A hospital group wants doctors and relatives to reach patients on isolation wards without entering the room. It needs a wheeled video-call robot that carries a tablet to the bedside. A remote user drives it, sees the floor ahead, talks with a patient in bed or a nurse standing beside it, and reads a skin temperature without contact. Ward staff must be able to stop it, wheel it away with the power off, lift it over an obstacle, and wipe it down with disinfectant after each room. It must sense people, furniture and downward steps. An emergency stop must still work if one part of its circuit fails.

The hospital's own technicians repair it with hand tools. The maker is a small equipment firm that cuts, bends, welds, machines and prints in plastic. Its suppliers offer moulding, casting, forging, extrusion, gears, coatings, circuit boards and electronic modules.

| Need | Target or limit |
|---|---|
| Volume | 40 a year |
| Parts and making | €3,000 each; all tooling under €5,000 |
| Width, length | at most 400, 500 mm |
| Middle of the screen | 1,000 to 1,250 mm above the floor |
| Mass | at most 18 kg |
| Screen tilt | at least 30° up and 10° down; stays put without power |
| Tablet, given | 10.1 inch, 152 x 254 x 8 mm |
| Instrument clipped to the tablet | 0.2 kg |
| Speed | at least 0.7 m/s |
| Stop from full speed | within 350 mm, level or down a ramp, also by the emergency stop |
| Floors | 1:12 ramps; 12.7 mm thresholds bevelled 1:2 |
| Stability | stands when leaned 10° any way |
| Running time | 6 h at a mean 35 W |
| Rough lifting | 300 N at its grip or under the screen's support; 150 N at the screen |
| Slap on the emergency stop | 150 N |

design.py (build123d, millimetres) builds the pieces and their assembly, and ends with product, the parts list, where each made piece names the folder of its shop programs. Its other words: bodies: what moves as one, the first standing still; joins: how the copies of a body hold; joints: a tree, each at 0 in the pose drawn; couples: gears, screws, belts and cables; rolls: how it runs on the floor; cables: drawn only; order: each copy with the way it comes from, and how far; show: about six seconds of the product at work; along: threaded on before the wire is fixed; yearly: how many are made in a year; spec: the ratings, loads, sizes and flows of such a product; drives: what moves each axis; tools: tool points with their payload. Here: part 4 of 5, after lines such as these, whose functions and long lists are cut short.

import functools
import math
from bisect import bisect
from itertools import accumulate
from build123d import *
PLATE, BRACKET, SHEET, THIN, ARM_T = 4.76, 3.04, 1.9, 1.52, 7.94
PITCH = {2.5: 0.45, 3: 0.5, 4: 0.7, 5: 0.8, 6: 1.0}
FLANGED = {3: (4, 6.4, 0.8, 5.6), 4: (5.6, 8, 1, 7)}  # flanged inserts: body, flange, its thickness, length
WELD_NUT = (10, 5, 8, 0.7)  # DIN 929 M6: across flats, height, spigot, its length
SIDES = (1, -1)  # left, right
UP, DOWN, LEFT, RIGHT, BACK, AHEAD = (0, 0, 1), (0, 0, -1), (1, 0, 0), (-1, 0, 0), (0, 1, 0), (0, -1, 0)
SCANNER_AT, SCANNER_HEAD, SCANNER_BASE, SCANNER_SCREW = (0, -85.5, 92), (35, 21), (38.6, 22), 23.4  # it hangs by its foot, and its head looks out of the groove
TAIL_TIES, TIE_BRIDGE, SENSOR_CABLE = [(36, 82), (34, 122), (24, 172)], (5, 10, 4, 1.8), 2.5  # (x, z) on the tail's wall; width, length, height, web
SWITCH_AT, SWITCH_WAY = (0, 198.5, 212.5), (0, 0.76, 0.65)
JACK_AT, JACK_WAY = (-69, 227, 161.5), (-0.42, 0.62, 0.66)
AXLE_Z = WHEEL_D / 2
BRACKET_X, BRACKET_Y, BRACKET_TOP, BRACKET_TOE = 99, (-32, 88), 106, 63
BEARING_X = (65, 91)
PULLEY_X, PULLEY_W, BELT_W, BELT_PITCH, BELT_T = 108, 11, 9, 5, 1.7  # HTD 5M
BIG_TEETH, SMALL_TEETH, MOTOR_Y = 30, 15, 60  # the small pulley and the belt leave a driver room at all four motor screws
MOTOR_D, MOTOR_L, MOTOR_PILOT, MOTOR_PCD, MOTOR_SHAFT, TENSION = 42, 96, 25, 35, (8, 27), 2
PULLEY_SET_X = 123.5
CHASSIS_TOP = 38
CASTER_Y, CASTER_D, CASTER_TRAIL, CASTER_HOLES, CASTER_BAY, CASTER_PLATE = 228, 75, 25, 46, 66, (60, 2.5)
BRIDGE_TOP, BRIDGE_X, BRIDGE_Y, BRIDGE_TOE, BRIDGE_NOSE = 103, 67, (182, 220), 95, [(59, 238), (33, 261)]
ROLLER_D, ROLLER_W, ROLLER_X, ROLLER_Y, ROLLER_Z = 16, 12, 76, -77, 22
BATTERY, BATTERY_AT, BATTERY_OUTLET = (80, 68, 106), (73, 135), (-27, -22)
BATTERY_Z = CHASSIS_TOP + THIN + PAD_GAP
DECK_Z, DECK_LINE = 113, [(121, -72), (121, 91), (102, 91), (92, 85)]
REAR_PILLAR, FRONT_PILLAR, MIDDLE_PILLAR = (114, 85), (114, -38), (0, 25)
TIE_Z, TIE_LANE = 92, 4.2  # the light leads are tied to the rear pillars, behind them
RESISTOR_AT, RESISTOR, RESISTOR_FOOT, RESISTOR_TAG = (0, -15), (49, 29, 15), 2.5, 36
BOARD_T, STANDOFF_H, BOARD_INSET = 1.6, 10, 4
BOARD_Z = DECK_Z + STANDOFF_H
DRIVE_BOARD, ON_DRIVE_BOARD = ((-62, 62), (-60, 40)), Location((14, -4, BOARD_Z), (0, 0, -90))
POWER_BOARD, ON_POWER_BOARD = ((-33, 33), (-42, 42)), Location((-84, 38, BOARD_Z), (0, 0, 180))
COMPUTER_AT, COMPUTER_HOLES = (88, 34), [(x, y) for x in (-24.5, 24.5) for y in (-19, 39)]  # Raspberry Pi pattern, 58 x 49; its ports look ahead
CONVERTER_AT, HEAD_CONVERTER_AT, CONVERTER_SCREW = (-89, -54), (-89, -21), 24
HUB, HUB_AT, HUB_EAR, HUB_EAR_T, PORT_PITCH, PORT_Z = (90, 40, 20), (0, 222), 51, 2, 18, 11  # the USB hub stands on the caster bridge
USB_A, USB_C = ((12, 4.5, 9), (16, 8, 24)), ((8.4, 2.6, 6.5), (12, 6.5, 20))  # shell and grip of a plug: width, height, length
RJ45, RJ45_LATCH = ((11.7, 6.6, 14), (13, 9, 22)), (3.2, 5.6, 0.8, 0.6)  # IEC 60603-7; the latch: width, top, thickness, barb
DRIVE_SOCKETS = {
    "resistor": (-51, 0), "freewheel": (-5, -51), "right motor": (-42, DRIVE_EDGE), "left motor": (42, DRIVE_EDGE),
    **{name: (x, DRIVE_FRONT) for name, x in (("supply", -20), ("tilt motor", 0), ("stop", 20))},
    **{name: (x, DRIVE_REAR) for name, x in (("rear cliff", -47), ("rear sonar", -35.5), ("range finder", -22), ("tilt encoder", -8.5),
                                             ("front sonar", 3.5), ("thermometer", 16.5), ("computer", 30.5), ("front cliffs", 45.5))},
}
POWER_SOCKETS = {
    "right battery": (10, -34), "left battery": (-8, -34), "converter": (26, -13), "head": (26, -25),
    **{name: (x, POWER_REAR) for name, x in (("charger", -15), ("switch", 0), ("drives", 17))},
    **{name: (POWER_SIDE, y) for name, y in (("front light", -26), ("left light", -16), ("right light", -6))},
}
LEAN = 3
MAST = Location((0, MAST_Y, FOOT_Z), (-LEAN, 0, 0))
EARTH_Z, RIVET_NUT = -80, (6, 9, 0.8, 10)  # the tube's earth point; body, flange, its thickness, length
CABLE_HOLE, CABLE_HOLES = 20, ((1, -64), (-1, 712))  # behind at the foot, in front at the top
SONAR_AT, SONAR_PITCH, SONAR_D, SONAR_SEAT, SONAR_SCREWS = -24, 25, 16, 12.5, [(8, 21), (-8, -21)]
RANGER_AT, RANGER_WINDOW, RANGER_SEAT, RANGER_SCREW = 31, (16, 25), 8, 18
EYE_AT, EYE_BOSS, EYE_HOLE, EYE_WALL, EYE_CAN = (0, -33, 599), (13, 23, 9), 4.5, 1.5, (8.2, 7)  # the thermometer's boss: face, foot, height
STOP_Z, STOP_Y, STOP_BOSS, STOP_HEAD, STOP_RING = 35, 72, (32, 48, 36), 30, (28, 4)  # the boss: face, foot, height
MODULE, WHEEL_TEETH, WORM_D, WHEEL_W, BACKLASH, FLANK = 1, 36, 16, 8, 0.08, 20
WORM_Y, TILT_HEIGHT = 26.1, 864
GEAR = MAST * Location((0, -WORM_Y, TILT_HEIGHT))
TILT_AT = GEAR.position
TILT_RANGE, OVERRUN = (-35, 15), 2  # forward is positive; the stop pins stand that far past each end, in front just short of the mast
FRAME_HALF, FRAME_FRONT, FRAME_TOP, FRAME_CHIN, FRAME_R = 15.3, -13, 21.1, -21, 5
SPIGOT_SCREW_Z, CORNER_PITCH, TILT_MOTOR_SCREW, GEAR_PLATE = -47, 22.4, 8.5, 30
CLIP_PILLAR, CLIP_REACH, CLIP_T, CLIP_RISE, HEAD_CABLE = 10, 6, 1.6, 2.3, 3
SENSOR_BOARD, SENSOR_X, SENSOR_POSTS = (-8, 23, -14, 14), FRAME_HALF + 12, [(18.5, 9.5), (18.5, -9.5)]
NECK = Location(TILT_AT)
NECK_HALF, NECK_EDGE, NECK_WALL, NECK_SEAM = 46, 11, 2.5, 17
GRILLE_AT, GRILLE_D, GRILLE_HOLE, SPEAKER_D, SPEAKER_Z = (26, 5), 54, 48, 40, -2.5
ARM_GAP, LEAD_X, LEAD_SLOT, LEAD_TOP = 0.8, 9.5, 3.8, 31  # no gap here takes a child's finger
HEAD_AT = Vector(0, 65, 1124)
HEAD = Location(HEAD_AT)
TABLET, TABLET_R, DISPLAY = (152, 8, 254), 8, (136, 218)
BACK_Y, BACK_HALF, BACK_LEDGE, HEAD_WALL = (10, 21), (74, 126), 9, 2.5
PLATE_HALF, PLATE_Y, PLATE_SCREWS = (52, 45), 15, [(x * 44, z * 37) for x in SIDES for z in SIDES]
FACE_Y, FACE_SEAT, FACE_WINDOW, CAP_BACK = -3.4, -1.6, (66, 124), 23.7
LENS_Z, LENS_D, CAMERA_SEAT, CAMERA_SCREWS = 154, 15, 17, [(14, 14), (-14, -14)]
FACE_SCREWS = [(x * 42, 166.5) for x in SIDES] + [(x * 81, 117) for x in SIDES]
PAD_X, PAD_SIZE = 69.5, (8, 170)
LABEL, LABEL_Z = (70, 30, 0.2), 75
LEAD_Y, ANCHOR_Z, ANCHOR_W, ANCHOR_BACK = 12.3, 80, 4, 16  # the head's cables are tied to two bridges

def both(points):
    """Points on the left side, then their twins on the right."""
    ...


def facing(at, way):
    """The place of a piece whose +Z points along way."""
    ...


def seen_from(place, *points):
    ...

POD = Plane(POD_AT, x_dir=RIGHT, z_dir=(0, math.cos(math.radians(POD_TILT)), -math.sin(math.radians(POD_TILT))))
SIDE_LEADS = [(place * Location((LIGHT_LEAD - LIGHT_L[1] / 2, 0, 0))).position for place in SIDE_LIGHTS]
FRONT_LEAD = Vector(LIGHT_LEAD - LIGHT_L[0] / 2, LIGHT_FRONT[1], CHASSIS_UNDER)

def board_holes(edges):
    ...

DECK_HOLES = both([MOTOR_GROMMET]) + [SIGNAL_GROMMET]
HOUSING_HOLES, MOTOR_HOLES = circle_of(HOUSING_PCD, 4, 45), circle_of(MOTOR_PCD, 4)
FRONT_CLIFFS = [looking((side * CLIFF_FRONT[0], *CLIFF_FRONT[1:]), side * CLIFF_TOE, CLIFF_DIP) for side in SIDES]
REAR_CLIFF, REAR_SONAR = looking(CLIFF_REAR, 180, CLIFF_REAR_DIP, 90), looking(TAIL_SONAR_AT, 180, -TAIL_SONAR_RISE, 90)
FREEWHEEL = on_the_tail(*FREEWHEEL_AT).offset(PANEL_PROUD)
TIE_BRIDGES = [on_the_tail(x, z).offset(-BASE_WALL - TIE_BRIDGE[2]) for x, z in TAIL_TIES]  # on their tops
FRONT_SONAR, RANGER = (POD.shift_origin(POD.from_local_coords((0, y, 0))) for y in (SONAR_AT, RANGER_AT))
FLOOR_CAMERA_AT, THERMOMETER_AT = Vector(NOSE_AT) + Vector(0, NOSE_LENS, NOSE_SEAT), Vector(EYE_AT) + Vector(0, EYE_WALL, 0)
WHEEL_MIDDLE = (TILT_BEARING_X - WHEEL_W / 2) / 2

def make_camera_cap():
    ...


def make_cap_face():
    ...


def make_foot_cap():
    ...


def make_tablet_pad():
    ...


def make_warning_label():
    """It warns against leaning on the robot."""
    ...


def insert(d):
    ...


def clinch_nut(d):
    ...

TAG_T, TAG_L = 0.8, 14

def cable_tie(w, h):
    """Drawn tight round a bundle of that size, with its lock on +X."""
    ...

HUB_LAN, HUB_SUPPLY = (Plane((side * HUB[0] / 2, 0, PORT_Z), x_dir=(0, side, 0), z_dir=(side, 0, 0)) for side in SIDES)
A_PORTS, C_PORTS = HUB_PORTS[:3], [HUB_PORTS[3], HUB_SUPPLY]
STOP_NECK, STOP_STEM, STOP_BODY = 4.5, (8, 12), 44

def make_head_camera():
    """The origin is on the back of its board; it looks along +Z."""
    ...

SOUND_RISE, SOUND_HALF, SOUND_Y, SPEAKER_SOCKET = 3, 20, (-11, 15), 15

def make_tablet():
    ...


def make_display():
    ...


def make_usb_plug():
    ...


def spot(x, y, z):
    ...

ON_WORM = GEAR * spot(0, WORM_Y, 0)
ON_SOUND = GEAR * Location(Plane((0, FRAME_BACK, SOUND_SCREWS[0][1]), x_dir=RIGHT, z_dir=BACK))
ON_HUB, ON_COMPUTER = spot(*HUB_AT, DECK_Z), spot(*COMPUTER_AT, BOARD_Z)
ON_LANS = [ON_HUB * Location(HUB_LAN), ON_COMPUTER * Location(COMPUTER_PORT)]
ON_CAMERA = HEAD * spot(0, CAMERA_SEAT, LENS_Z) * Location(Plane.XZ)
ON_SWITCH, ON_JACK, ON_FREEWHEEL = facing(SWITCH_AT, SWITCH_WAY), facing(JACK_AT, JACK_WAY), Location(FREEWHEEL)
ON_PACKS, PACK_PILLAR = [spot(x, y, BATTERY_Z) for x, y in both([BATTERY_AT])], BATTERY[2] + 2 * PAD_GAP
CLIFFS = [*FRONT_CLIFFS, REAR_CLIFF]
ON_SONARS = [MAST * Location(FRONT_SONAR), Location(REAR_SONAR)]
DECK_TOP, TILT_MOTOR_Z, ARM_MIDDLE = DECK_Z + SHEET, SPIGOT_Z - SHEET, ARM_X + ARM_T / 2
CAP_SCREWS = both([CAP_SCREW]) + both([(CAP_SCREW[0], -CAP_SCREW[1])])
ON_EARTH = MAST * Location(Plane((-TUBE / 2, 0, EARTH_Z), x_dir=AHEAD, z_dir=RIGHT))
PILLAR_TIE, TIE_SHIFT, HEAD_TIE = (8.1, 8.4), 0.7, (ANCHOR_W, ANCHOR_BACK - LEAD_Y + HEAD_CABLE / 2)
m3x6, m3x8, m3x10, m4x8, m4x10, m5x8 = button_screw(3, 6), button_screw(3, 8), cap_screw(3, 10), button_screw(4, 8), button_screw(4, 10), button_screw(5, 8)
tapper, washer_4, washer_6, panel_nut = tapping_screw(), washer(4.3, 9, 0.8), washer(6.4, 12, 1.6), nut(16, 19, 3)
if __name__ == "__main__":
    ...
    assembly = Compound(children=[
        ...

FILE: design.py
        HEAD * Location(Plane((0, BACK_Y[1], LABEL_Z), x_dir=RIGHT, z_dir=BACK)) * make_warning_label(),  # Warning label-1
        *[HEAD * facing((x, PLATE_Y, z), AHEAD) * clinch_nut(3) for x, z in PLATE_SCREWS],  # Head plate nut
        *[HEAD * facing((x, BACK_Y[1], z), BACK) * m3x8 for x, z in PLATE_SCREWS],  # Head back screw
        *[HEAD * spot(0, ANCHOR_BACK - HEAD_TIE[1] / 2, way * ANCHOR_Z) * cable_tie(*HEAD_TIE) for way in SIDES],  # Head cable tie
        *[HEAD * facing((x, BACK_Y[1], z), BACK) * insert(3) for x, z in CAP_SCREWS],  # Head insert
        *[HEAD * spot(side * PAD_X, BACK_Y[0], 0) * Location(Plane.XZ) * make_tablet_pad() for side in SIDES],  # Tablet pad
        HEAD * make_tablet(),  # Tablet-1
        HEAD * make_display(),  # Tablet screen-1
        HEAD * spot(0, 0, -TABLET[2] / 2) * make_usb_plug(),  # USB plug-1
        HEAD * make_foot_cap(),  # Foot cap-1
        HEAD * make_camera_cap(),  # Camera cap-1
        *[HEAD * facing((x, CAP_BACK, z), BACK) * m3x6 for x, z in CAP_SCREWS],  # Cap screw
        ON_CAMERA * make_head_camera(),  # Head camera-1
        *[ON_CAMERA * spot(x, y, BOARD_T) * tapper for x, y in CAMERA_SCREWS],  # Camera screw
        HEAD * make_cap_face(),  # Cap face-1
        *[HEAD * facing((x, FACE_SEAT, z), AHEAD) * tapper for x, z in FACE_SCREWS],  # Face screw
    ])


# ================================================================ cables
def cable(d, colour, *corners, in_head=0):
    """A cable along straight runs, with bends of over three diameters; its last in_head points move with the head."""
    points = [Vector(p) for p in corners]
    ways = [(b - a).normalized() for a, b in zip(points, points[1:])]
    through = [(points[0], ways[0])]
    for p, a, b in zip(points[1:], ways, ways[1:]):
        lead = 3.4 * d * math.tan(math.radians(a.get_angle(b) / 2))
        through += [(p - a * lead, a), (p + b * lead, b)]
    through.append((points[-1], ways[-1]))
    return {"d": d, "finish": f"{colour} rubber",
            "through": [["head" if k >= len(through) - in_head else "frame", [round(v, 2) + 0 for v in p], [round(v, 3) + 0 for v in way]] for k, (p, way) in enumerate(through)]}


def pair(d, colours, *corners):
    """Two single wires, side by side."""
    points = [Vector(p) for p in corners]
    ways = [(b - a).normalized() for a, b in zip(points, points[1:])]
    aside = [Plane(points[0], z_dir=ways[0]).x_dir * 0.55 * d]
    for a, b in zip(ways, ways[1:] + ways[-1:]):
        aside.append(aside[-1] - a * (aside[-1].dot(a + b) / a.dot(a + b)))
    return [cable(d, colour, *(p + step * side for p, step in zip(points, aside))) for colour, side in zip(colours, SIDES)]


def down_to(socket, height, along=0):
    """The last corner and the end of a cable that drops into a socket, that far along it from its middle."""
    board, (x, y) = (ON_DRIVE_BOARD, DRIVE_SOCKETS[socket]) if socket in DRIVE_SOCKETS else (ON_POWER_BOARD, POWER_SOCKETS[socket])
    return seen_from(board, (x + along, y, height - BOARD_Z), (x + along, y, BOARD_T + 4))


def up_from(socket, height):
    return down_to(socket, height)[::-1]


# The leads in the mast tube: x and rise in the rear grommet, x and y beside the sleeves, and x in front of the tube at the top.
TUBE_LEADS = {"tilt motor": (-3.3, 3, -6.5, 6.5, None), "tilt encoder": (3.3, 3, 6.5, 6.5, 1.4),
              "camera": (3.3, -3, 10, -9, 4.4), "sound": (0, 0, 6.5, -9, -1.4), "tablet": (-3.3, -3, -6.5, -9, -4.4)}
FRONT_GAP, REAR_GAP = -21, 38


def up_the_tube(lead):
    """In at the rear grommet, and up a corner of the tube. The USB leads are drawn up by their small ends."""
    x, rise, beside, y, _ = TUBE_LEADS[lead]
    z = CABLE_HOLES[0][1] + rise
    return seen_from(MAST, (x, REAR_GAP, z), (x, y, z), (beside, y, z + 70))


def into_the_neck(lead, top):
    """Up the tube, out at the front grommet, and up in front of the tube to that height on the gear frame."""
    (_, _, beside, y, lane), z = TUBE_LEADS[lead], CABLE_HOLES[1][1]
    return up_the_tube(lead) + seen_from(MAST, (beside, y, z - 76), (lane, -10.5, z - 40), (lane, -10.5, z - 6), (lane, FRONT_GAP, z + 4.5), (lane, FRONT_GAP, TILT_HEIGHT + top))


def from_sensor(place, seat, length):
    return seen_from(place, (0, 0, seat + BOARD_T + 5), (0, 0, seat + BOARD_T + 5 + length))


def from_plug(place, kind, length):
    return seen_from(place, (0, 0, kind[1][2]), (0, 0, kind[1][2] + length))


def from_the_hub(port, kind, length):
    return from_plug(ON_HUB * Location(port), kind, length)


EARTH_HOLE = board_holes(POWER_BOARD)[0]
SOCKET_RISE = SOUND_RISE + BOARD_T + 2.4
CONVERTER_TOP, HEADER_X, HEADER_TOP = DECK_TOP + 16, COMPUTER_AT[0] + 24.5, BOARD_Z + BOARD_T + 8.5
MOTOR_PLUG_Z, UNDER_DECK = AXLE_Z + MOTOR_D / 2 + 3, DECK_Z - 6


def from_pack(side, height):
    return seen_from(ON_PACKS[side < 0], (*BATTERY_OUTLET, BATTERY[2] + 6), (*BATTERY_OUTLET, height - BATTERY_Z))


def from_converter(at, side, height):
    return [(at[0] + side * 12.5, at[1], z) for z in (CONVERTER_TOP, height)]


def to_the_header(y, height):
    return [(HEADER_X, COMPUTER_AT[1] + y, z) for z in (height, HEADER_TOP)]


def to_the_head(lead, port, kind, side, end):
    """From the hub, up the mast, round the gear frame, through a clip, out by the lid's slot and on to its tie in the head; the arch between clip and slot is its slack."""
    x, z = side * (CORNER_PITCH / 2 - CLIP_REACH), FRAME_TOP + SHEET + CLIP_PILLAR + CLIP_RISE
    return cable(HEAD_CABLE, "black", *from_the_hub(port, kind, 46 - kind[1][2]), *into_the_neck(lead, -31),
                 *seen_from(GEAR, (side * 31, WORM_Y + FRONT_GAP, -31), (side * 31, 60, -15), (side * 31, 60, 8), (x, 58, z), (x, WORM_Y, z)),
                 *seen_from(NECK, (side * LEAD_X, 5, 42), (side * LEAD_X, -12, 24)),
                 *seen_from(HEAD, (side * LEAD_X, 26, 29), (side * LEAD_X, LEAD_Y, 29), (0, LEAD_Y, side * (ANCHOR_Z - 15)), (0, LEAD_Y, end)), in_head=7)


def through_the_deck(hole, dx, dy, low, high):
    """Up through a deck's grommet, that far from its middle."""
    return [(DECK_HOLES[hole][0] + dx, DECK_HOLES[hole][1] + dy, z) for z in (low, high)]


def from_side_light(side, height):
    """Up from the strip behind a rear pillar, which keeps it from the belt, and in behind the drive bracket."""
    lead, (x, y) = SIDE_LEADS[side < 0], REAR_PILLAR
    x, y = side * x, y + TIE_LANE
    return [lead, (lead.X, lead.Y, 60), (x, y, TIE_Z - 14), (x, y, UNDER_DECK), (side * 88, y, UNDER_DECK), *through_the_deck(side < 0, side * 3, 4.5, UNDER_DECK, height)]


def up_the_tail(side):
    """Through the three ties on the tail's wall, outside the caster's sweep."""
    return [p for plane in TIE_BRIDGES for p in seen_from(Location(plane), *((side * SENSOR_CABLE / 2, y, -SENSOR_CABLE / 2) for y in (9, -9)))]


CABLES = [
    cable(4.5, "red", *from_pack(1, 172), (46, 72, 172), *down_to("left battery", 172)),
    cable(4.5, "red", *from_pack(-1, 172), *down_to("right battery", 172)),
    cable(4.5, "red", *seen_from(ON_SWITCH, (0, 0, -26), (0, 0, -42)), (-66, 150, 184), (-66, 50, 184), *down_to("switch", 176)),
    cable(4, "red", *seen_from(ON_JACK, (0, 0, -18), (0, 0, -30)), (-58, 170, 164), (-58, 100, 164), (-69, 60, 164), *down_to("charger", 164)),
    cable(4, "black", *seen_from(ON_FREEWHEEL, (0, 0, -26), (0, 0, -38)), (60, 140, 174), (60, 60, 174), *down_to("freewheel", 160)),
    cable(4.5, "red", *up_from("drives", 160), (-70, -10, 160), *down_to("supply", 160)),
    cable(3, "red", *up_from("converter", 152), (-112, 0, 152), *from_converter(CONVERTER_AT, -1, 148)[::-1]),
    cable(3, "red", *up_from("head", 158), (-108, -2, 158), *from_converter(HEAD_CONVERTER_AT, -1, 158)[::-1]),
    cable(3, "orange", *from_converter(CONVERTER_AT, 1, 152), (-40, -62, 152), (70, -62, 152), *to_the_header(32, 156)),
    cable(3.5, "orange", *from_converter(HEAD_CONVERTER_AT, 1, 168), (-92, 10, 168), (-86, 100, 162), (-86, 176, 160), (-80, HUB_AT[1] - 22, DECK_Z + PORT_Z),
          *from_the_hub(HUB_SUPPLY, USB_C, 15)[::-1]),
    cable(3.5, "blue", *from_plug(ON_LANS[1], RJ45, 14), (102, -46, 164), (86, 100, 162), (86, 176, 160), (81, HUB_AT[1] - 22, DECK_Z + PORT_Z), *from_plug(ON_LANS[0], RJ45, 14)[::-1]),
    cable(SENSOR_CABLE, "grey", *up_from("computer", 146), *to_the_header(22, 146)),
    *[cable(4.5, "black", (side * 13, MOTOR_Y, MOTOR_PLUG_Z), *through_the_deck(side < 0, -side, -1, MOTOR_PLUG_Z, height), *down_to(f"{hand} motor", height))
      for hand, side, height in (("left", 1, 152), ("right", -1, 150))],
    *[cable(2, "white", *((side * x, RESISTOR_AT[1], CHASSIS_TOP + RESISTOR[2] / 2) for x in (RESISTOR_TAG, RESISTOR_TAG + 8)), (side * (RESISTOR_TAG + 8), RESISTOR_AT[1], 80), (40 + side * 1.5, 30, UNDER_DECK + side * 1.5 - 3),
            *through_the_deck(0, 4.5, -1 - side * 1.5, UNDER_DECK + side * 1.5 - 3, 162 - side * 1.5), *down_to("resistor", 162 - side * 1.5, side * 1.5)) for side in SIDES],
    # The carrier's leads have a grommet of their own, away from the motors' cables; both front cliff sensors share one plug.
    *[cable(SENSOR_CABLE, "grey", *from_sensor(Location(plane), 0, 28), (side * 58, -46 - side * 3, 100 - side * 3), *through_the_deck(2, -2, side * -2.5, 104, 142), *down_to("front cliffs", 142, side * 3))
      for side, plane in zip(SIDES, FRONT_CLIFFS)],
    *pair(1.8, ("orange", "grey"), *seen_from(spot(*SCANNER_AT), (SCANNER_BASE[0] / 2, 8, -14), (42, 8, -14)), (56, -74, 96), *through_the_deck(2, 4, 0, 102, 146), *to_the_header(12, 146)),
    cable(SENSOR_CABLE, "grey", *seen_from(Location(REAR_CLIFF), (0, 3, BOARD_T + 3.5), (0, 35, BOARD_T + 3.5)), *up_the_tail(1), (30, 190, 198), (52, 120, 196), *down_to("rear cliff", 190)),
    cable(SENSOR_CABLE, "grey", *from_sensor(ON_SONARS[1], SONAR_SEAT, 10), *up_the_tail(-1)[2:], (26, 190, 198), (46, 120, 198), *down_to("rear sonar", 196)),
    *pair(1.3, ("green", "black"), FRONT_LEAD, (FRONT_LEAD.X, FRONT_LEAD.Y, UNDER_DECK), *through_the_deck(1, -4.5, -1, UNDER_DECK, 140), *down_to("front light", 140)),
    *pair(1.3, ("green", "black"), *from_side_light(1, 158), *down_to("left light", 158)),
    *pair(1.3, ("green", "black"), *from_side_light(-1, 146), *down_to("right light", 146)),
    *[wire for x, y, along in ((-9, 31, -1.5), (-13, 33, 1.5))
      for wire in pair(1.5, ("yellow", "yellow"), *seen_from(MAST, (x, y, STOP_Z - 10), (x, y, -42), (x - 24, y - 8, -52), (x - 24, -30, -60)), *down_to("stop", 178 + along * 2, along))],
    cable(SENSOR_CABLE, "grey", *from_sensor(ON_SONARS[0], SONAR_SEAT, 18), *seen_from(MAST, (13, -28, 75), (9, -31, -46)), (12, 60, 196), *down_to("front sonar", 166)),
    cable(SENSOR_CABLE, "grey", *from_sensor(MAST * Location(RANGER), RANGER_SEAT, 16), *seen_from(MAST, (-13, -26, 110), (-9, -31, -46)), (-4, 60, 204), *down_to("range finder", 192)),
    cable(SENSOR_CABLE, "grey", *seen_from(MAST, *((x, THERMOMETER_AT.Y + EYE_CAN[1] + 1.5, z) for x, z in ((0, EYE_AT[2] - 5.5), (0, 580), (-9.5, 550), (-9.5, 60))), (-14, -28.5, -46)),
          (-12, 60, 196), *down_to("thermometer", 160)),
    cable(2, "black", *seen_from(MAST, FLOOR_CAMERA_AT + Vector(0, 7, 3.5), (9.5, -22.5, FLOOR_CAMERA_AT.Z + 3.5), (9.5, -22.5, 60), (14, -28.5, -46), (30, -22, -60), (32, 34, -90)),
          *from_the_hub(A_PORTS[0], USB_A, 16)[::-1]),
    cable(1.5, "green", *seen_from(ON_POWER_BOARD, (*EARTH_HOLE, BOARD_T + 1.5), (*EARTH_HOLE, 30)), *seen_from(ON_EARTH, *((TAG_L + x, 0, RIVET_NUT[2] + 1.5) for x in (12, 0)))),
    cable(3, "black", *up_from("tilt motor", 168), (-30, 90, 190), (-30, 152, 192), *up_the_tube("tilt motor"),
          *seen_from(MAST, (-6.5, 6.5, 650), (-3, 0, 705)), *seen_from(ON_WORM, (-3, 0, TILT_MOTOR_Z - 70))),
    cable(SENSOR_CABLE, "grey", *up_from("tilt encoder", 158), (40, 20, 170), (36, 90, 190), (36, 152, 192), *into_the_neck("tilt encoder", -26),
          *seen_from(GEAR, (SENSOR_X - 1.5, WORM_Y + FRONT_GAP, -24), (SENSOR_X - 1.5, 40, -20), (SENSOR_X - 1.5, 40, 0), (SENSOR_X - 1.5, SENSOR_BOARD[1] - 2, 0))),
    cable(2.5, "black", *from_the_hub(A_PORTS[2], USB_A, 18), *into_the_neck("sound", -26), *seen_from(GEAR, (-26, WORM_Y + FRONT_GAP, -24)),
          *seen_from(ON_SOUND, (SOUND_HALF + 10, -20, SOCKET_RISE - 10), (SOUND_HALF + 10, 0, SOCKET_RISE), (SOUND_HALF, 0, SOCKET_RISE))),
    *[wire for side in SIDES for wire in pair(1.2, ("white", "black"), *seen_from(ON_SOUND, *((-side * SPEAKER_SOCKET, SOUND_Y[1] + rise, SOCKET_RISE) for rise in (0, 13))),
            *seen_from(NECK, (side * 26, 30, 32), (side * 26, 30, 11), (side * (NECK_HALF + SPEAKER_Z - 8), 30, 11)))],
    to_the_head("camera", A_PORTS[1], USB_A, 1, LENS_Z - 16),
    to_the_head("tablet", C_PORTS[0], USB_C, -1, -TABLET[2] / 2),
]

# ================================================================ the product
def copies(name, *numbers):
    return [f"{name}-{n}" for n in numbers]


def run(name, first, last):
    return copies(name, *range(first, last + 1))


def made(folder, material, finish, **more):
    return {"folder": folder, "material": material, "finish": finish, **more}


def bought(name, finish, material, grams, *threads, **more):
    return {"bought": name, "finish": finish, "material": material, "grams": grams, **({"threads": list(threads)} if threads else {}), **more}


def thread(male, d, start, end, pitch=None):
    return {"male": male, "d": d, "pitch": pitch or PITCH[d], "from": start, "to": end}


def pillar_threads(d, length, stud):
    return thread(True, d, (0, 0, 0), (0, 0, -stud)), thread(False, d, (0, 0, length), (0, 0, length - 7.5))


STEEL, ALLOY, SHEET_ALLOY, TUBE_ALLOY = "mild steel S235", "aluminium 6061-T6", "aluminium 5052-H32", "aluminium 6063-T6"
WHITE, GREY, BLACK = "#f2f3f5 paint", "#55585a paint", "black plastic"
WHEEL_MOTOR = "DC motor 42 mm with planetary gearhead, 24 V 30 W, 14:1, 215 rpm, with Hall encoder and suppression capacitors"
TILT_MOTOR = "DC motor 25 mm with spur gearhead, 24 V 5 W, 34:1, 180 rpm, 0.16 N m, with suppression capacitors"
CASTER = "swivel caster 75 mm, plate 60 x 60, polyurethane tread, 50 kg"
STOP = "emergency stop switch 22 mm, rear mounting, latching, screw-on 30 mm head, 2 NC, 24 V 3 A"
TABLET_NAME = "Android tablet 10.1 inch, Wi-Fi, with microphone, 5 V 2 A"
STANDARD = {
    "ISO7380 M3x6": ["Board screw", "Converter screw", "Tilt motor screw with thread lock", "Encoder board screw", "Clip screw", "Lid screw", "Cap screw"],
    "ISO7380 M3x8": ["Worm cap screw with thread lock", "Motor plate screw with thread lock", "Resistor screw with thread lock", "Head back screw"],
    "ISO4762 M3x10": ["Neck screw", "Sound module screw"],
    "ISO7380 M4x8": ["Clamp screw with thread lock", "Bridge screw with thread lock", "Roller bracket screw with thread lock", "Glide screw with thread lock", "Deck screw", "Hub screw", "Spigot screw with thread lock"],
    "ISO7380 M4x10": ["Bearing housing screw with thread lock", "Wheel motor screw with thread lock", "Shell screw", "Carrier screw with thread lock", "Arm screw with thread lock", "Earth screw"],
    "ISO7380 M5x8": ["Caster screw with thread lock"], "ISO7380 M5x10": ["Drive bracket screw with thread lock"],
    "ISO7380 M5x12": ["Axle screw with thread lock"], "ISO4762 M6x16": ["Socket screw with thread lock"], "ISO4762 M6x50": ["Cross bolt with thread lock"],
    "ISO4762 M4x55": ["Collar bolt"], "ISO4762 M4x50": ["Cover screw with thread lock"], "ISO4762 M2.5x6": ["Computer screw"],
    "TAPPING 2.2x6.5": ["Scanner screw", "Cliff sensor screw", "Sonar screw", "Range finder screw", "Camera screw", "Face screw"],
    "ISO4026 M4x6": ["Pulley set screw with thread lock", "Arm set screw with thread lock"], "ISO4026 M3x4": ["Worm set screw with thread lock"],
    "ISO7089 M3": ["Shell washer"], "ISO7089 M4": ["Motor washer", "Collar washer"], "ISO7089 M6": ["Socket washer", "Cross bolt washer"],
    "ISO7040 M5": ["Roller nut"], "ISO10511 M4": ["Collar nut"],
    "CLINCH M3": ["Converter nut", "Head plate nut"], "CLINCH M4": ["Pillar nut"], "CLINCH M5": ["Caster nut", "Drive bracket nut"], "CLINCH M6": ["Socket nut"],
    "INSERT M3x4": ["Lid insert", "Head insert"],
    "STANDOFF M3x10": ["Board standoff"], "STANDOFF M2.5x10": ["Computer standoff"],
    "BEARING 6001": ["Axle bearing inner ring", "Axle bearing outer ring"], "BEARING 6800": ["Lower worm bearing inner ring", "Lower worm bearing outer ring"],
}
PIECES = {
    "Chassis": made("chassis", STEEL, "dark grey paint"),
    "Socket flange": made("socket_flange", STEEL, "zinc steel"),
    "Socket tube": made("socket_tube", STEEL, "zinc steel"),
    "Battery tray": made("battery_tray", STEEL, "zinc steel"),
    "Battery clamp": made("battery_clamp", STEEL, "zinc steel"),
    "Battery pad": made("battery_pad", "foam", "black foam"),
    "Caster bridge": made("caster_bridge", STEEL, "zinc steel"),
    "Left roller bracket": made("left_roller_bracket", STEEL, "zinc steel"),
    "Right roller bracket": made("right_roller_bracket", STEEL, "zinc steel"),
    "Anti-tip roller": made("roller", "acetal (POM)", "white plastic"),
    "Tip glide": made("tip_glide", "acetal (POM)", "white plastic"),
    "Left drive bracket": made("left_bracket", STEEL, "zinc steel"),
    "Right drive bracket": made("right_bracket", STEEL, "zinc steel"),
    "Bearing housing": made("bearing_housing", ALLOY, "aluminium"),
    "Axle": made("axle", "steel C45", "blackened steel"),
    "Bearing spacer": made("bearing_spacer", ALLOY, "aluminium"),
    "Pulley spacer": made("pulley_spacer", ALLOY, "aluminium"),
    "Wheel": made("wheel", ALLOY, "aluminium"),
    "Wheel disc": made("wheel_disc", "PA12", WHITE),
    "Hub cap": made("hub_cap", "PA12", GREY),
    "Deck": made("deck", SHEET_ALLOY, "aluminium"),
    "Drive board": made("drive_board", "FR4", "green"),
    "Power board": made("power_board", "FR4", "green"),
    "Mast tube": made("mast_tube", TUBE_ALLOY, "aluminium"),
    "Collar": made("collar", "PA12", "white plastic"),
    "Sensor carrier": made("sensor_carrier", "PA12", "white plastic"),
    "Front shell": made("front_shell", "PA12", WHITE),
    "Tail shell": made("tail_shell", "PA12", WHITE),
    "Left trim": made("left_trim", "PA12", GREY),
    "Right trim": made("right_trim", "PA12", GREY),
    "Pod cover": made("pod_cover", "PA12", WHITE),
    "Lower back cover": made("stop_cover", "PA12", WHITE),
    "Upper front cover": made("nose_cover", "PA12", WHITE),
    "Upper back cover": made("back_cover", "PA12", WHITE),
    "Lower seam strip": made("lower_strip", "PA12", GREY),
    "Upper seam strip": made("upper_strip", "PA12", GREY),
    "Gear frame": made("gear_frame", ALLOY, "aluminium"),
    "Worm": made("worm", "steel C45", "steel"),
    "Worm cap": made("worm_cap", STEEL, "zinc steel"),
    "Motor plate": made("motor_plate", STEEL, "zinc steel"),
    "Tilt shaft": made("tilt_shaft", "stainless steel 303", "stainless steel"),
    "Worm wheel": made("worm_wheel", "phosphor bronze", "bronze"),
    "Tilt arm": made("tilt_arm", ALLOY, "aluminium"),
    "Tilt encoder board": made("sensor_board", "FR4", "green"),
    "Neck housing": made("neck_housing", "PA12", WHITE),
    "Neck lid": made("neck_lid", "PA12", WHITE),
    "Speaker grille": made("grille", "PA12", WHITE),
    "Head plate": made("head_plate", SHEET_ALLOY, "aluminium"),
    "Head back": made("head_back", "PA12", WHITE),
    "Tablet pad": made("tablet_pad", "foam", "black foam"),
    "Foot cap": made("foot_cap", "PA12", WHITE),
    "Camera cap": made("camera_cap", "PA12", WHITE),
    "Cap face": made("cap_face", "PA12", WHITE),
    **{name: {"bought": standard} for standard, names in STANDARD.items() for name in names},
    "Face screw": {"bought": "TAPPING 2.2x6.5", "finish": "blackened steel"},
    "Collar screw": {"bought": "ISO4762 M3x12", "finish": "blackened steel"},
    "Disc screw with thread lock": {"bought": "ISO4762 M3x20", "finish": "zinc steel"},
    **{f"{name} insert": bought(f"flanged heat-set insert M{d} x {FLANGED[d][3]}", "brass", "brass", grams, thread(False, d, (0, 0, 0), (0, 0, -FLANGED[d][3])))
       for name, d, grams in (("Collar", 3, 0.4), ("Cover", 4, 0.9), ("Shell", 4, 0.9), ("Carrier", 4, 0.9))},
    "Cover washer": bought("large washer ISO 7093 4.3 x 12 x 1", "zinc steel", "steel", 0.8),
    "Cross bolt nut": bought("hexagon weld nut DIN 929 M6", "zinc steel", "steel", 2.4, thread(False, 6, (0, 0, -WELD_NUT[3]), (0, 0, WELD_NUT[1]))),
    "Battery": bought("LiFePO4 battery pack 25.6 V 5 Ah with protection board and thermistor, for use in parallel", "#2456a6 plastic", "ABS", 1100),
    "Braking resistor": bought("aluminium-housed wirewound resistor 10 ohm, rated 50 W", "#c9a23a paint", "aluminium", 32),
    "Caster plate": bought(CASTER, "zinc steel", "steel", 110),
    "Caster fork": bought(CASTER, "zinc steel", "steel", 130),
    "Caster wheel": bought(CASTER, "grey rubber", "TPU", 90),
    "Roller axle": bought("shoulder screw ISO 7379 6 x 12, M5", "blackened steel", "steel", 6, thread(True, 5, (0, 0, 0), (0, 0, -9.5))),
    "Cliff sensor": bought("infrared time-of-flight cliff sensor module, 500 mm, 100 Hz, 3.3 V 30 mA", BLACK, "FR4", 2),
    "Front light": bought("green LED strip 24 V 1.2 W, self-adhesive, 120 mm", "#35f060 plastic", "silicone", 6),
    "Side light": bought("green LED strip 24 V 0.8 W, self-adhesive, 84 mm", "#35f060 plastic", "silicone", 4),
    "Circlip": bought("circlip DIN 472 28 x 1.2", "blackened steel", "spring steel", 2, flexible=True),
    "Axle key": bought("parallel key DIN 6885 A 4 x 4 x 28", "steel", "steel C45", 3),
    "Tolerance ring": bought("tolerance ring BN 10 x 12, slip torque 4.5 N m", "stainless steel", "stainless spring steel 301", 0.6, flexible=True),
    "Wheel pulley": bought("timing pulley HTD 5M, 30 teeth, bore 12 with keyway", "aluminium", "aluminium", 62),
    "Motor pulley": bought("timing pulley HTD 5M, 15 teeth, flanged, bore 8", "aluminium", "aluminium", 17,
                           thread(False, 4, (10, 0, PULLEY_SET_X - PULLEY_X), (4, 0, PULLEY_SET_X - PULLEY_X))),
    "Belt": bought("timing belt HTD 235-5M-9", "black rubber", "rubber CR", 8),
    "Wheel motor": bought(WHEEL_MOTOR, "steel", "steel", 560, *[thread(False, 4, (x, y, 0), (x, y, -9)) for x, y in MOTOR_HOLES]),
    "Wheel motor shaft": bought(WHEEL_MOTOR, "steel", "steel", 14),
    "Tyre": bought("bond-on polyurethane tyre 150 x 130 x 21, 85 Shore A", "#2b2c2e rubber", "TPU", 108),
    "Axle washer": bought("large washer 5.3 x 20 x 1.5", "zinc steel", "steel", 3.4),
    "Long pillar": bought("hexagon pillar M4 x 75, male-female", "zinc steel", "steel", 24, *pillar_threads(4, DECK_Z - CHASSIS_TOP, 6)),
    "Clamp pillar": bought("hexagon pillar M4 x 110, male-female", "zinc steel", "steel", 36, *pillar_threads(4, PACK_PILLAR, 6)),
    "Short pillar": bought("hexagon pillar M4 x 10, male-female", "zinc steel", "steel", 3, *pillar_threads(4, DECK_Z - BRIDGE_TOP, 6)),
    "Sensor pillar": bought("hexagon pillar M3 x 12, male-female", "brass", "brass", 2, *pillar_threads(3, SENSOR_X - FRAME_HALF, 4)),
    "Computer": bought("single-board computer Raspberry Pi 4, 5 V 5 W", "#1f7a3a plastic", "FR4", 50),
    "Converter": bought("DC-DC converter 24 V to 5 V 6 A, potted", "aluminium", "aluminium", 40),
    **{name: bought("open grommet for a 20 mm hole in 2 mm", "black rubber", "rubber EPDM", 1) for name in ("Grommet", "Deck grommet")},
    "Socket sleeve": bought("steel spacer 14 x 6.4 x 35", "zinc steel", "steel", 33),
    "Cover sleeve": bought("aluminium spacer 8 x 5.3 x 40", "aluminium", "aluminium", 3),
    "Collar sleeve": bought("aluminium spacer 8 x 5.3 x 35", "aluminium", "aluminium", 2.7),
    "Earth nut": bought("knurled rivet nut M4", "aluminium", "aluminium", 0.6, thread(False, 4, (0, 0, RIVET_NUT[2]), (0, 0, -RIVET_NUT[3]))),
    "Earth tag": bought("crimp ring terminal M4", "tin", "copper", 0.6),
    "Clip pillar": bought("hexagon pillar M3 x 10, male-female", "brass", "brass", 2, *pillar_threads(3, CLIP_PILLAR, 6)),
    "Cable clip": bought("nylon P-clip for a 3 mm cable", BLACK, "PA6", 0.2),
    **{name: bought("cable tie 2.5 x 80", BLACK, "PA6", 0.1) for name in ("Head cable tie", "Tail cable tie")},
    "Pillar cable tie": bought("cable tie 2.5 x 100", BLACK, "PA6", 0.2),
    "Arm shim": bought("shim DIN 988 10 x 16 x 0.5", "steel", "steel", 0.5),
    "Stop pin": bought("hardened dowel pin ISO 8734 5 x 16", "steel", "steel", 2.4),
    "Warning label": bought("self-adhesive label 70 x 30, warning against leaning on the robot", "#f2c230 plastic", "PC", 0.5),
    "Magnet": bought("NdFeB disc magnet 6 x 3, magnetised across its diameter", "nickel", "steel", 0.6),
    "Laser scanner": bought("2D laser scanner (lidar) 38.6 x 38.6 x 43, 12 m, class 1, 5 V 0.9 W", BLACK, "PC", 55),
    "Main switch": bought("latching push switch 16 mm, red, 36 V 10 A", "#b8281e plastic", "PA6", 14, thread(True, 16, (0, 0, 0), (0, 0, -12), 1)),
    "Freewheel switch": bought("latching push switch 16 mm, two poles, 36 V 5 A", "#55585a plastic", "PA6", 14, thread(True, 16, (0, 0, 0), (0, 0, -12), 1)),
    "Charge socket": bought("keyed 3-pin charge socket 16 mm, 36 V 5 A", BLACK, "PA6", 8, thread(True, 16, (0, 0, 0), (0, 0, -12), 1)),
    "Panel nut": bought("panel nut M16 x 1", "nickel", "brass", 3, thread(False, 16, (0, 0, 0), (0, 0, 3), 1)),
    "Sonar": bought("ultrasonic range sensor module 3.3 V 15 mA", BLACK, "FR4", 9),
    "Range finder": bought("time-of-flight range sensor module 3.3 V 40 mA", BLACK, "ABS", 5),
    "Stop switch": bought(STOP, BLACK, "PA6", 30, thread(True, 22, (0, 0, STOP_NECK), (0, 0, -0.5), 1), thread(True, STOP_STEM[0], (0, 0, STOP_STEM[1]), (0, 0, STOP_NECK), 1)),
    "Emergency stop button": bought(STOP, "#c0281e plastic", "PA6", 7, thread(False, STOP_STEM[0], (0, 0, 6), (0, 0, STOP_STEM[1]), 1)),
    "Stop switch nut": bought("front ring nut M22 x 1", BLACK, "PA6", 1, thread(False, 22, (0, 0, 0), (0, 0, STOP_RING[1]), 1)),
    "Floor camera": bought("miniature wide-angle USB camera 5 V 0.5 W", BLACK, "ABS", 3),
    "Thermometer": bought("infrared thermometer sensor module MLX90614, 3.3 V 2 mA", BLACK, "FR4", 2),
    "Cable bush": bought("push-in rubber cable bush for a 7 mm hole", "black rubber", "rubber EPDM", 0.2),
    "Tilt motor": bought(TILT_MOTOR, "steel", "steel", 98, *[thread(False, 3, (x, y, 0), (x, y, -6)) for x, y in both([(TILT_MOTOR_SCREW, 0)])]),
    "Tilt motor shaft": bought(TILT_MOTOR, "steel", "steel", 2),
    **{f"{name} bearing {side} ring": bought("flanged ball bearing F6800-2RS 10 x 19 x 5", "steel", "steel", grams)
       for name in ("Tilt", "Upper worm") for side, grams in (("outer", 4), ("inner", 2))},
    "USB hub": bought("flange-mounted USB-C hub with charging inlet (PD), three USB-A ports and Ethernet, 5 V 1.5 W", "aluminium", "aluminium", 90),
    "Head converter": bought("DC-DC converter 24 V to USB-C PD, 5 to 15 V 3 A, potted", "aluminium", "aluminium", 40),
    "Sound module": bought("USB sound module with amplifier, 5 V, 2 x 2 W", "#1d4f9c plastic", "FR4", 6),
    "USB-A plug": bought("moulded USB-A plug", BLACK, "PVC", 5),
    "USB-C plug": bought("moulded USB-C plug, 3 A", BLACK, "PVC", 3),
    "Ethernet plug": bought("RJ45 plug with boot", "#2456a6 plastic", "PC", 4),
    "Speaker": bought("speaker 40 mm, 4 ohm 2 W", BLACK, "steel", 18),
    "Tablet": bought(TABLET_NAME, "white plastic", "PC", 430),
    "Tablet screen": {"bought": TABLET_NAME, "finish": "#15181d plastic", "grams": 75},
    "USB plug": bought("flat right-angle USB-C plug, 5 V 3 A", BLACK, "PVC", 2),
    "Head camera": bought("USB camera module 32 x 32 with M12 lens, 5 V 1 W", BLACK, "FR4", 12),
}

WORM_RINGS = ["Upper worm bearing inner ring-1", "Lower worm bearing inner ring-1"]
BODIES = {"frame": ["Chassis-1"]}
for n, hand in ((1, "left"), (2, "right")):
    BODIES[f"{hand} wheel"] = [f"{name}-{n}" for name in ("Axle", "Bearing spacer", "Pulley spacer", "Axle key", "Wheel pulley", "Wheel", "Tyre", "Axle washer",
                                                          "Axle screw with thread lock", "Wheel disc", "Hub cap")] + run("Axle bearing inner ring", 2 * n - 1, 2 * n) + run("Disc screw with thread lock", 3 * n - 2, 3 * n)
    BODIES[f"{hand} motor"] = [f"{name}-{n}" for name in ("Wheel motor shaft", "Motor pulley", "Pulley set screw with thread lock")]
    BODIES[f"{hand} roller"] = [f"Anti-tip roller-{n}"]
BODIES.update({
    "caster fork": ["Caster fork-1"], "caster wheel": ["Caster wheel-1"],
    "worm": ["Worm-1", "Tilt motor shaft-1", "Worm set screw with thread lock-1", *WORM_RINGS],
    "head": [f"{name}-{n}" for count, names in (
        (1, ("Tilt shaft", "Worm wheel", "Tolerance ring", "Magnet", "Head plate", "Head back", "Warning label", "Tablet", "Tablet screen", "USB plug", "Foot cap", "Camera cap", "Head camera", "Cap face")),
        (2, ("Tilt bearing inner ring", "Arm shim", "Head cable tie", "Tilt arm", "Arm set screw with thread lock", "Tablet pad", "Camera screw")),
        (4, ("Arm screw with thread lock", "Head plate nut", "Head back screw", "Head insert", "Cap screw", "Face screw"))) for name in names for n in range(1, count + 1)],
})


def joined(names, to, how):
    return [[name, to, how] for name in names]


JOINS = [
    ["Socket tube-1", "Socket flange-1", "weld"],  # MIG fillet all round, in a jig that holds the front and right walls
    *joined(run("Cross bolt nut", 1, 4), "Socket tube-1", "weld"),
    *joined(["Front light-1", "Side light-1", "Side light-2"], "Chassis-1", "glue"), *joined(run("Cable bush", 1, 3), "Chassis-1", "press"),
    # Self-clinching nuts and standoffs
    *joined(run("Socket nut", 1, 4), "Chassis-1", "press"), *joined(run("Caster nut", 1, 4) + run("Pillar nut", 1, 2), "Caster bridge-1", "press"),
    *joined(run("Drive bracket nut", 1, 4), "Left drive bracket-1", "press"), *joined(run("Drive bracket nut", 5, 8), "Right drive bracket-1", "press"),
    *joined(run("Board standoff", 1, 8) + run("Computer standoff", 1, 4) + run("Converter nut", 1, 4), "Deck-1", "press"), *joined(run("Head plate nut", 1, 4), "Head plate-1", "press"),
    # The knurled inserts are melted in, not pressed cold
    *joined(run("Collar insert", 1, 3), "Collar-1", "press"), *joined(run("Lid insert", 1, 2), "Neck lid-1", "press"), *joined(run("Head insert", 1, 4), "Head back-1", "press"),
    *joined(run("Shell insert", 1, 4), "Front shell-1", "press"), *joined(run("Shell insert", 5, 8), "Tail shell-1", "press"), *joined(run("Carrier insert", 1, 2), "Sensor carrier-1", "press"),
    *joined(run("Cover insert", 1, 2), "Pod cover-1", "press"), *joined(run("Cover insert", 3, 5), "Upper front cover-1", "press"),
    *joined(run("Grommet", 1, 2), "Mast tube-1", "snap"), *joined(run("Deck grommet", 1, 3), "Deck-1", "snap"),
    *joined(run("Cover sleeve", 1, 5) + ["Collar sleeve-1"], "Mast tube-1", "glue"),  # retaining compound
    ["Earth nut-1", "Mast tube-1", "crimp"],
    # Trims and strips are bonded to the rear pieces only, so that the front ones come off.
    *joined(["Left trim-1", "Right trim-1"], "Tail shell-1", "glue"),
    *joined(run("Lower seam strip", 1, 2), "Lower back cover-1", "glue"), *joined(run("Upper seam strip", 1, 2), "Upper back cover-1", "glue"),
    *joined(["Floor camera-1", "Thermometer-1"], "Upper front cover-1", "glue"),
    *joined(WORM_RINGS, "Worm-1", "press"), *joined(run("Tilt bearing inner ring", 1, 2), "Tilt shaft-1", "press"), *joined(run("Stop pin", 1, 4), "Gear frame-1", "press"),
    ["Magnet-1", "Tilt shaft-1", "glue"], ["Tolerance ring-1", "Tilt shaft-1", "press"], ["Worm wheel-1", "Tolerance ring-1", "press"],
    *joined(run("Speaker grille", 1, 2), "Neck housing-1", "snap"),
    *joined(run("Tablet pad", 1, 2), "Head back-1", "glue"), *joined(run("Head cable tie", 1, 2), "Head back-1", "tie"),
    ["Warning label-1", "Head back-1", "glue"],
    ["USB plug-1", "Tablet-1", "press"],  # it is plugged in, and the foot cap keeps it there
    *joined(run("USB-A plug", 1, 3) + run("USB-C plug", 1, 2), "USB hub-1", "press"), ["Ethernet plug-1", "USB hub-1", "snap"], ["Ethernet plug-2", "Computer-1", "snap"],
    *joined(run("Tail cable tie", 1, 3), "Tail shell-1", "tie"),
    *[[f"{a}-{n}", f"{b}-{n}", how] for n in (1, 2) for a, b, how in (
        ("Tyre", "Wheel", "glue"), ("Speaker", "Speaker grille", "glue"), ("Pillar cable tie", "Long pillar", "tie"))],
    *[[f"Battery pad-{5 * n - k}", f"{bed}-{n}", "glue"] for n in (1, 2) for k, bed in enumerate(("Battery", "Battery", "Battery clamp", "Battery tray", "Battery tray"))],

    *[[f"Axle bearing inner ring-{k}", f"Axle-{(k + 1) // 2}", "press"] for k in range(1, 5)],
]


def put(names, way=None, travel=25):
    names = [names] if isinstance(names, str) else names
    return {"put": names, "from": [round(v, 5) + 0 for v in way], "travel": travel} if way else {"put": names}


def moved(name, *moves):
    """A piece that comes in by several straight moves, listed from its place outward."""
    return {"put": [name], "path": [[round(v, 4) + 0 for v in move] for move in moves]}


def group(name, *steps_):
    return {"group": name, "steps": list(steps_)}


def rings(name, n):
    return [f"{name} inner ring-{n}", f"{name} outer ring-{n}"]


def leaning(way):
    return Vector(way).rotate(Axis.X, -LEAN)


MAST_UP, MAST_DOWN, MAST_BACK, MAST_AHEAD = (leaning(way) for way in (UP, DOWN, BACK, AHEAD))
POD_IN = leaning(POD.z_dir)


def drive_steps(n, hand, out, inward):
    return [
        group(f"{hand} axle", put(f"Axle-{n}"), put(rings("Axle bearing", 2 * n - 1), out, 80), put(f"Bearing spacer-{n}", out, 75), put(rings("Axle bearing", 2 * n), out, 55)),
        group(f"{hand} bracket", put(f"{hand.title()} drive bracket-1"), put(run("Drive bracket nut", 4 * n - 3, 4 * n), UP)),
        group(f"{hand} belt", put(f"Motor pulley-{n}"), moved(f"Belt-{n}", Vector(BACK) * 14, Vector(out) * 25)),
        group(f"{hand} drive", put(f"Bearing housing-{n}"), put(f"@{hand} axle", inward, 85), put(f"Circlip-{n}", inward), put(f"@{hand} bracket", out, 85),
              put(run("Bearing housing screw with thread lock", 4 * n - 3, 4 * n), out), put([f"Wheel motor-{n}", f"Wheel motor shaft-{n}"], inward, 35),
              put(copies("Motor washer", 4 * n - 2, 4 * n), out), put(copies("Wheel motor screw with thread lock", 4 * n - 2, 4 * n), out), put(f"Pulley spacer-{n}", out, 45),
              # The motor hangs loose on its two side screws, toward the axle, while the belt goes on. It is then drawn back in its slots
              # until 5 N bends a span 1 mm, and all four screws are tightened past the belt.
              put(f"Axle key-{n}", UP), put(f"Wheel pulley-{n}", out, 40), put(f"@{hand} belt", out, 35), put(f"Pulley set screw with thread lock-{n}", UP),
              put(f"Motor washer-{4 * n - 3}", UP), put(f"Motor washer-{4 * n - 1}", DOWN), put(copies("Wheel motor screw with thread lock", 4 * n - 3, 4 * n - 1), out, 30)),
        put(f"@{hand} drive", UP, 130), put(run("Drive bracket screw with thread lock", 4 * n - 3, 4 * n), DOWN),
        group(f"{hand} roller", put(f"{hand.title()} roller bracket-1"), put(f"Anti-tip roller-{n}", inward), put(f"Roller axle-{n}", inward), put(f"Roller nut-{n}", out)),
        put(f"@{hand} roller", DOWN), put(run("Roller bracket screw with thread lock", 2 * n - 1, 2 * n), DOWN),
    ]


def wheel_steps(n, hand, out, inward):
    return [
        group(f"{hand} wheel", put(f"Wheel-{n}"), put(f"Tyre-{n}", out)), put(f"@{hand} wheel", out, 35), put(f"Axle washer-{n}", out), put(f"Axle screw with thread lock-{n}", out, 35),
        put(f"Wheel disc-{n}", out), put(f"Hub cap-{n}", out), put(run("Disc screw with thread lock", 3 * n - 2, 3 * n), out, 30),
    ]


def neck_side_steps(n, hand, out, inward):
    return [put(rings("Tilt bearing", n), out), put(f"Arm shim-{n}", out), put(f"Tilt arm-{n}", out), put(f"Arm set screw with thread lock-{n}", BACK)]


def grille_steps(n, hand, out, inward):
    return [group(f"{hand} speaker", put(f"Speaker grille-{n}"), put(f"Speaker-{n}", inward)), put(f"@{hand} speaker", out)]


def pack_steps(n, hand, out, inward):
    """A pack is lifted over its tray's lip and drawn out sideways."""
    return [put(f"Battery tray-{n}", UP), put(run("Battery pad", 5 * n - 4, 5 * n - 3), UP), put(run("Clamp pillar", 2 * n - 1, 2 * n), UP),
            group(f"{hand} pack", put(f"Battery-{n}"), put(f"Battery pad-{5 * n - 1}", BACK), put(f"Battery pad-{5 * n}", AHEAD)),
            moved(f"@{hand} pack", Vector(UP) * 20, Vector(out) * 120),
            group(f"{hand} clamp", put(f"Battery clamp-{n}"), put(f"Battery pad-{5 * n - 2}", DOWN)), put(f"@{hand} clamp", UP),
            put(run("Clamp screw with thread lock", 2 * n - 1, 2 * n), UP)]


def cliff_steps(n, way):
    way = CLIFFS[n - 1].z_dir * way
    return [put(f"Cliff sensor-{n}", way, 20), put(run("Cliff sensor screw", 2 * n - 1, 2 * n), way, 15)]


def each_side(steps_of):
    return steps_of(1, "left", LEFT, RIGHT) + steps_of(2, "right", RIGHT, LEFT)


ORDER = [
    put("Chassis-1"), put(run("Socket nut", 1, 4), DOWN),
    group("socket", put("Socket flange-1"), put("Socket tube-1", UP), put(run("Cross bolt nut", 1, 2), MAST_AHEAD), put(run("Cross bolt nut", 3, 4), RIGHT)),
    put("@socket", UP), put(run("Socket washer", 1, 4), UP), put(run("Socket screw with thread lock", 1, 4), UP),
    *each_side(drive_steps),
    put(run("Tip glide", 1, 2), DOWN), put(run("Glide screw with thread lock", 1, 2), DOWN),
    put("Braking resistor-1", UP), put(run("Resistor screw with thread lock", 1, 2), UP),
    put(run("Cable bush", 1, 3), UP), put(["Front light-1", "Side light-1", "Side light-2"], DOWN),
    group("sensor carrier", put("Sensor carrier-1"), put(run("Carrier insert", 1, 2), DOWN), put("Laser scanner-1", AHEAD, 50), put(run("Scanner screw", 1, 2), DOWN),
          *cliff_steps(1, -1), *cliff_steps(2, -1)),
    put("@sensor carrier", UP), put(run("Carrier screw with thread lock", 1, 2), DOWN),
    put(run("Long pillar", 1, 5), UP), {"put": run("Pillar cable tie", 1, 2), "in_place": "tied"},
    group("deck", put("Deck-1"), put(run("Board standoff", 1, 8) + run("Computer standoff", 1, 4) + run("Converter nut", 1, 4), DOWN), put(run("Deck grommet", 1, 3), UP)),
    put("@deck", UP, 70), put(run("Deck screw", 1, 5), UP),
    put(["Drive board-1", "Power board-1", "Computer-1", "Converter-1", "Head converter-1"], UP), put(run("Board screw", 1, 8) + run("Computer screw", 1, 4) + run("Converter screw", 1, 4), UP),
    group("collar", put("Collar-1"), put(run("Collar insert", 1, 2), UP), put("Collar insert-3", BACK)),
    group("mast", put("Mast tube-1"), put("Collar sleeve-1", LEFT, 40), put(run("Cover sleeve", 1, 5), MAST_BACK, 45),
          put("@collar", MAST_DOWN, 220), put("Collar washer-1", LEFT), put("Collar washer-2", RIGHT), put("Collar bolt-1", LEFT, 60), put("Collar nut-1", RIGHT),
          put("Grommet-1", MAST_BACK), put("Grommet-2", MAST_AHEAD), put("Earth nut-1", RIGHT)),
    # All four cross bolts are run in by hand, which draws the mast into its corner, and then tightened to 8 N m.
    put("@mast", MAST_UP, 140),
    *[put(run(name, n, n + 1), way, 60) for n, way in ((1, MAST_BACK), (3, LEFT)) for name in ("Socket sleeve", "Cross bolt washer", "Cross bolt with thread lock")],
    put("Earth tag-1", RIGHT), put("Earth screw-1", RIGHT),
    group("caster", put("Caster bridge-1"), put(run("Caster nut", 1, 4), UP), put(run("Pillar nut", 1, 2), DOWN),
          put(["Caster plate-1", "Caster fork-1", "Caster wheel-1"], DOWN, 70), put(run("Caster screw with thread lock", 1, 4), DOWN, 110)),
    put("@caster", UP, 60), put(run("Bridge screw with thread lock", 1, 4), UP),
    put(run("Short pillar", 1, 2), UP), put("USB hub-1", UP), put(run("Hub screw", 1, 2), UP),
    put(run("USB-A plug", 1, 3) + ["USB-C plug-1"], AHEAD), put("USB-C plug-2", RIGHT), put("Ethernet plug-1", LEFT), put("Ethernet plug-2", AHEAD),
    *each_side(pack_steps),
    group("worm", put("Worm-1"), put(rings("Upper worm bearing", 1), MAST_UP), put(rings("Lower worm bearing", 1), MAST_DOWN, 50)),
    group("tilt motor", put(["Tilt motor-1", "Tilt motor shaft-1"]), put("Motor plate-1", MAST_UP), put(run("Tilt motor screw with thread lock", 1, 2), MAST_UP)),
    group("tilt shaft", put("Tilt shaft-1"), put("Tolerance ring-1", LEFT, 35)),
    group("neck", put("Gear frame-1"), put(run("Stop pin", 1, 2), LEFT), put(run("Stop pin", 3, 4), RIGHT), put("@worm", MAST_UP, 90), put("Worm cap-1", MAST_UP),
          put(run("Worm cap screw with thread lock", 1, 2) + run("Clip pillar", 1, 2), MAST_UP),
          put("@tilt motor", MAST_DOWN), put(run("Motor plate screw with thread lock", 1, 4), MAST_DOWN), put("Worm set screw with thread lock-1", MAST_BACK),
          moved("Worm wheel-1", MAST_AHEAD * 0.8, Vector(RIGHT) * WHEEL_MIDDLE, MAST_AHEAD * 40), put("@tilt shaft", RIGHT, 50), *each_side(neck_side_steps),
          # With the arms midway between their stops, the magnet is turned in its wet glue until the encoder board, held on its pillars, reads half its supply.
          put(run("Sensor pillar", 1, 2), LEFT), put("Magnet-1", LEFT), put("Tilt encoder board-1", LEFT), put(run("Encoder board screw", 1, 2), LEFT),
          put("Sound module-1", MAST_BACK), put(run("Sound module screw", 1, 2), MAST_BACK),
          put("Neck housing-1", MAST_DOWN, 160), put(run("Neck screw", 1, 2), MAST_BACK, 45)),
    put("@neck", MAST_UP, 110), put("Spigot screw with thread lock-1", LEFT), put("Spigot screw with thread lock-2", RIGHT),
    group("pod cover", put("Pod cover-1"), put(run("Cover insert", 1, 2), MAST_BACK), put(["Sonar-1", "Range finder-1"], POD_IN, 30),
          put(run("Sonar screw", 1, 2) + run("Range finder screw", 1, 2), POD_IN)),
    group("lower back cover", put("Lower back cover-1"), put("Lower seam strip-1", LEFT), put("Lower seam strip-2", RIGHT),
          put("Stop switch-1", MAST_AHEAD, 90), put("Stop switch nut-1", MAST_BACK), put("Emergency stop button-1", MAST_BACK)),
    group("upper front cover", put("Upper front cover-1"), put(run("Cover insert", 3, 5) + ["Thermometer-1"], MAST_BACK, 40), moved("Floor camera-1", MAST_UP * 6, MAST_BACK * 55)),
    group("upper back cover", put("Upper back cover-1"), put("Upper seam strip-1", LEFT), put("Upper seam strip-2", RIGHT)),
    put("@upper front cover", leaning((0, -1, -0.4)), 60), put("@pod cover", MAST_AHEAD, 60), put("@lower back cover", MAST_BACK, 60), put("@upper back cover", MAST_BACK, 80),
    put(run("Cover washer", 1, 5), MAST_BACK, 40), put(run("Cover screw with thread lock", 1, 5), MAST_BACK, 70),
    group("head plate", put("Head plate-1"), put(run("Head plate nut", 1, 4), AHEAD)),
    group("head back", put("Head back-1"), put(run("Head insert", 1, 4), BACK), put("@head plate", AHEAD), put(run("Tablet pad", 1, 2), AHEAD), put(run("Head back screw", 1, 4), BACK), put("Warning label-1", BACK)),
    put("@head back", AHEAD), put(run("Arm screw with thread lock", 1, 4), AHEAD),
    put(run("Cable clip", 1, 2), MAST_UP), put(run("Clip screw", 1, 2), MAST_UP), {"put": run("Head cable tie", 1, 2), "in_place": "tied"},
    *each_side(grille_steps),
    group("tablet", put(["Tablet-1", "Tablet screen-1"]), put("USB plug-1", DOWN)), put("@tablet", AHEAD), put("Foot cap-1", DOWN, 30),
    group("camera cap", put("Camera cap-1"), put("Head camera-1", AHEAD), put(run("Camera screw", 1, 2), AHEAD)), put("@camera cap", UP), put(run("Cap screw", 1, 4), BACK),
    put("Cap face-1", AHEAD), put(run("Face screw", 1, 4), AHEAD),
    # Lid, shells and wheels go on last: they come off for service while mast and head stay up.
    group("neck lid", put("Neck lid-1"), put(run("Lid insert", 1, 2), BACK)), put("@neck lid", UP, 40), put(run("Lid screw", 1, 2), BACK),
    group("tail shell", put("Tail shell-1"), put(run("Shell insert", 5, 8), DOWN), put("Main switch-1", SWITCH_WAY, 35), put("Panel nut-1", -Vector(SWITCH_WAY)),
          put("Charge socket-1", JACK_WAY), put("Panel nut-2", -Vector(JACK_WAY)), put("Freewheel switch-1", FREEWHEEL.z_dir, 35), put("Panel nut-3", -FREEWHEEL.z_dir),
          put("Left trim-1", LEFT, 120), put("Right trim-1", RIGHT, 120),
          put("Sonar-2", REAR_SONAR.z_dir), put(run("Sonar screw", 3, 4), REAR_SONAR.z_dir), *cliff_steps(3, 1), {"put": run("Tail cable tie", 1, 3), "in_place": "tied"}),
    # The tail shell goes on with its five leads loose. They are then drawn forward over the packs and plugged into the boards, which lie open until the front shell is on.
    put("@tail shell", BACK, 260), put(run("Shell screw", 5, 8), DOWN), put("Shell washer-3", BACK), put("Collar screw-3", BACK),
    group("front shell", put("Front shell-1"), put(run("Shell insert", 1, 4), DOWN)),
    put("@front shell", AHEAD, 220), put(run("Shell screw", 1, 4), DOWN), put(run("Shell washer", 1, 2), UP), put(run("Collar screw", 1, 2), UP),
    *each_side(wheel_steps),
]


def hinge(name, on, moves, at, axis, **more):
    return {"name": name, "type": "hinge", "on": on, "moves": moves, "at": list(at), "axis": list(axis), **more}


HANDS = ((1, "left", 1), (2, "right", -1))
product = {
    "name": "Hospital telepresence robot with tablet head",
    "yearly": 40,
    "pieces": PIECES,
    "bodies": BODIES,
    "joins": JOINS,
    "joints": [
        *[hinge(f"{hand} wheel", "frame", f"{hand} wheel", (side * BEARING_X[1], 0, AXLE_Z), LEFT) for _, hand, side in HANDS],
        *[hinge(f"{hand} motor", "frame", f"{hand} motor", (side * BRACKET_X, MOTOR_Y, AXLE_Z), LEFT) for _, hand, side in HANDS],
        *[hinge(f"{hand} roller", "frame", f"{hand} roller", (side * (ROLLER_X - ROLLER_W / 2), ROLLER_Y, ROLLER_Z), LEFT) for _, hand, side in HANDS],
        hinge("caster swivel", "frame", "caster fork", (0, CASTER_Y, 88), UP),
        hinge("caster roll", "caster fork", "caster wheel", (0, CASTER_Y + CASTER_TRAIL, CASTER_D / 2), LEFT),
        hinge("head tilt", "frame", "head", TILT_AT, LEFT, range=list(TILT_RANGE)),
        hinge("worm", "frame", "worm", ON_WORM.position, MAST_UP),
    ],
    "couples": [
        *[{"follows": f"{hand} motor", "drive": f"{hand} wheel", "between": [f"Motor pulley-{n}", f"Wheel pulley-{n}"], "belt": f"Belt-{n}"} for n, hand, _ in HANDS],
        {"follows": "worm", "drive": "head tilt", "ratio": -WHEEL_TEETH, "between": ["Worm-1", "Worm wheel-1"]},
    ],
    "drives": [
        *[{"joint": f"{hand} wheel", "by": [f"Wheel motor-{n}", f"Wheel motor shaft-{n}"], "rated": 1.5, "peak": 4, "speed": 610, "brake": False} for n, hand, _ in HANDS],
        {"joint": "head tilt", "by": ["Tilt motor-1", "Tilt motor shaft-1"], "rated": 2, "peak": 4, "speed": 30, "brake": False},
    ],
    "tools": [{"on": "Tablet-1", "at": list(HEAD_AT), "payload_kg": 0.2}],
    "rolls": {"along": list(AHEAD), "wheels": [["left wheel", "Tyre-1"], ["right wheel", "Tyre-2"], ["caster roll", "Caster wheel-1"]]},
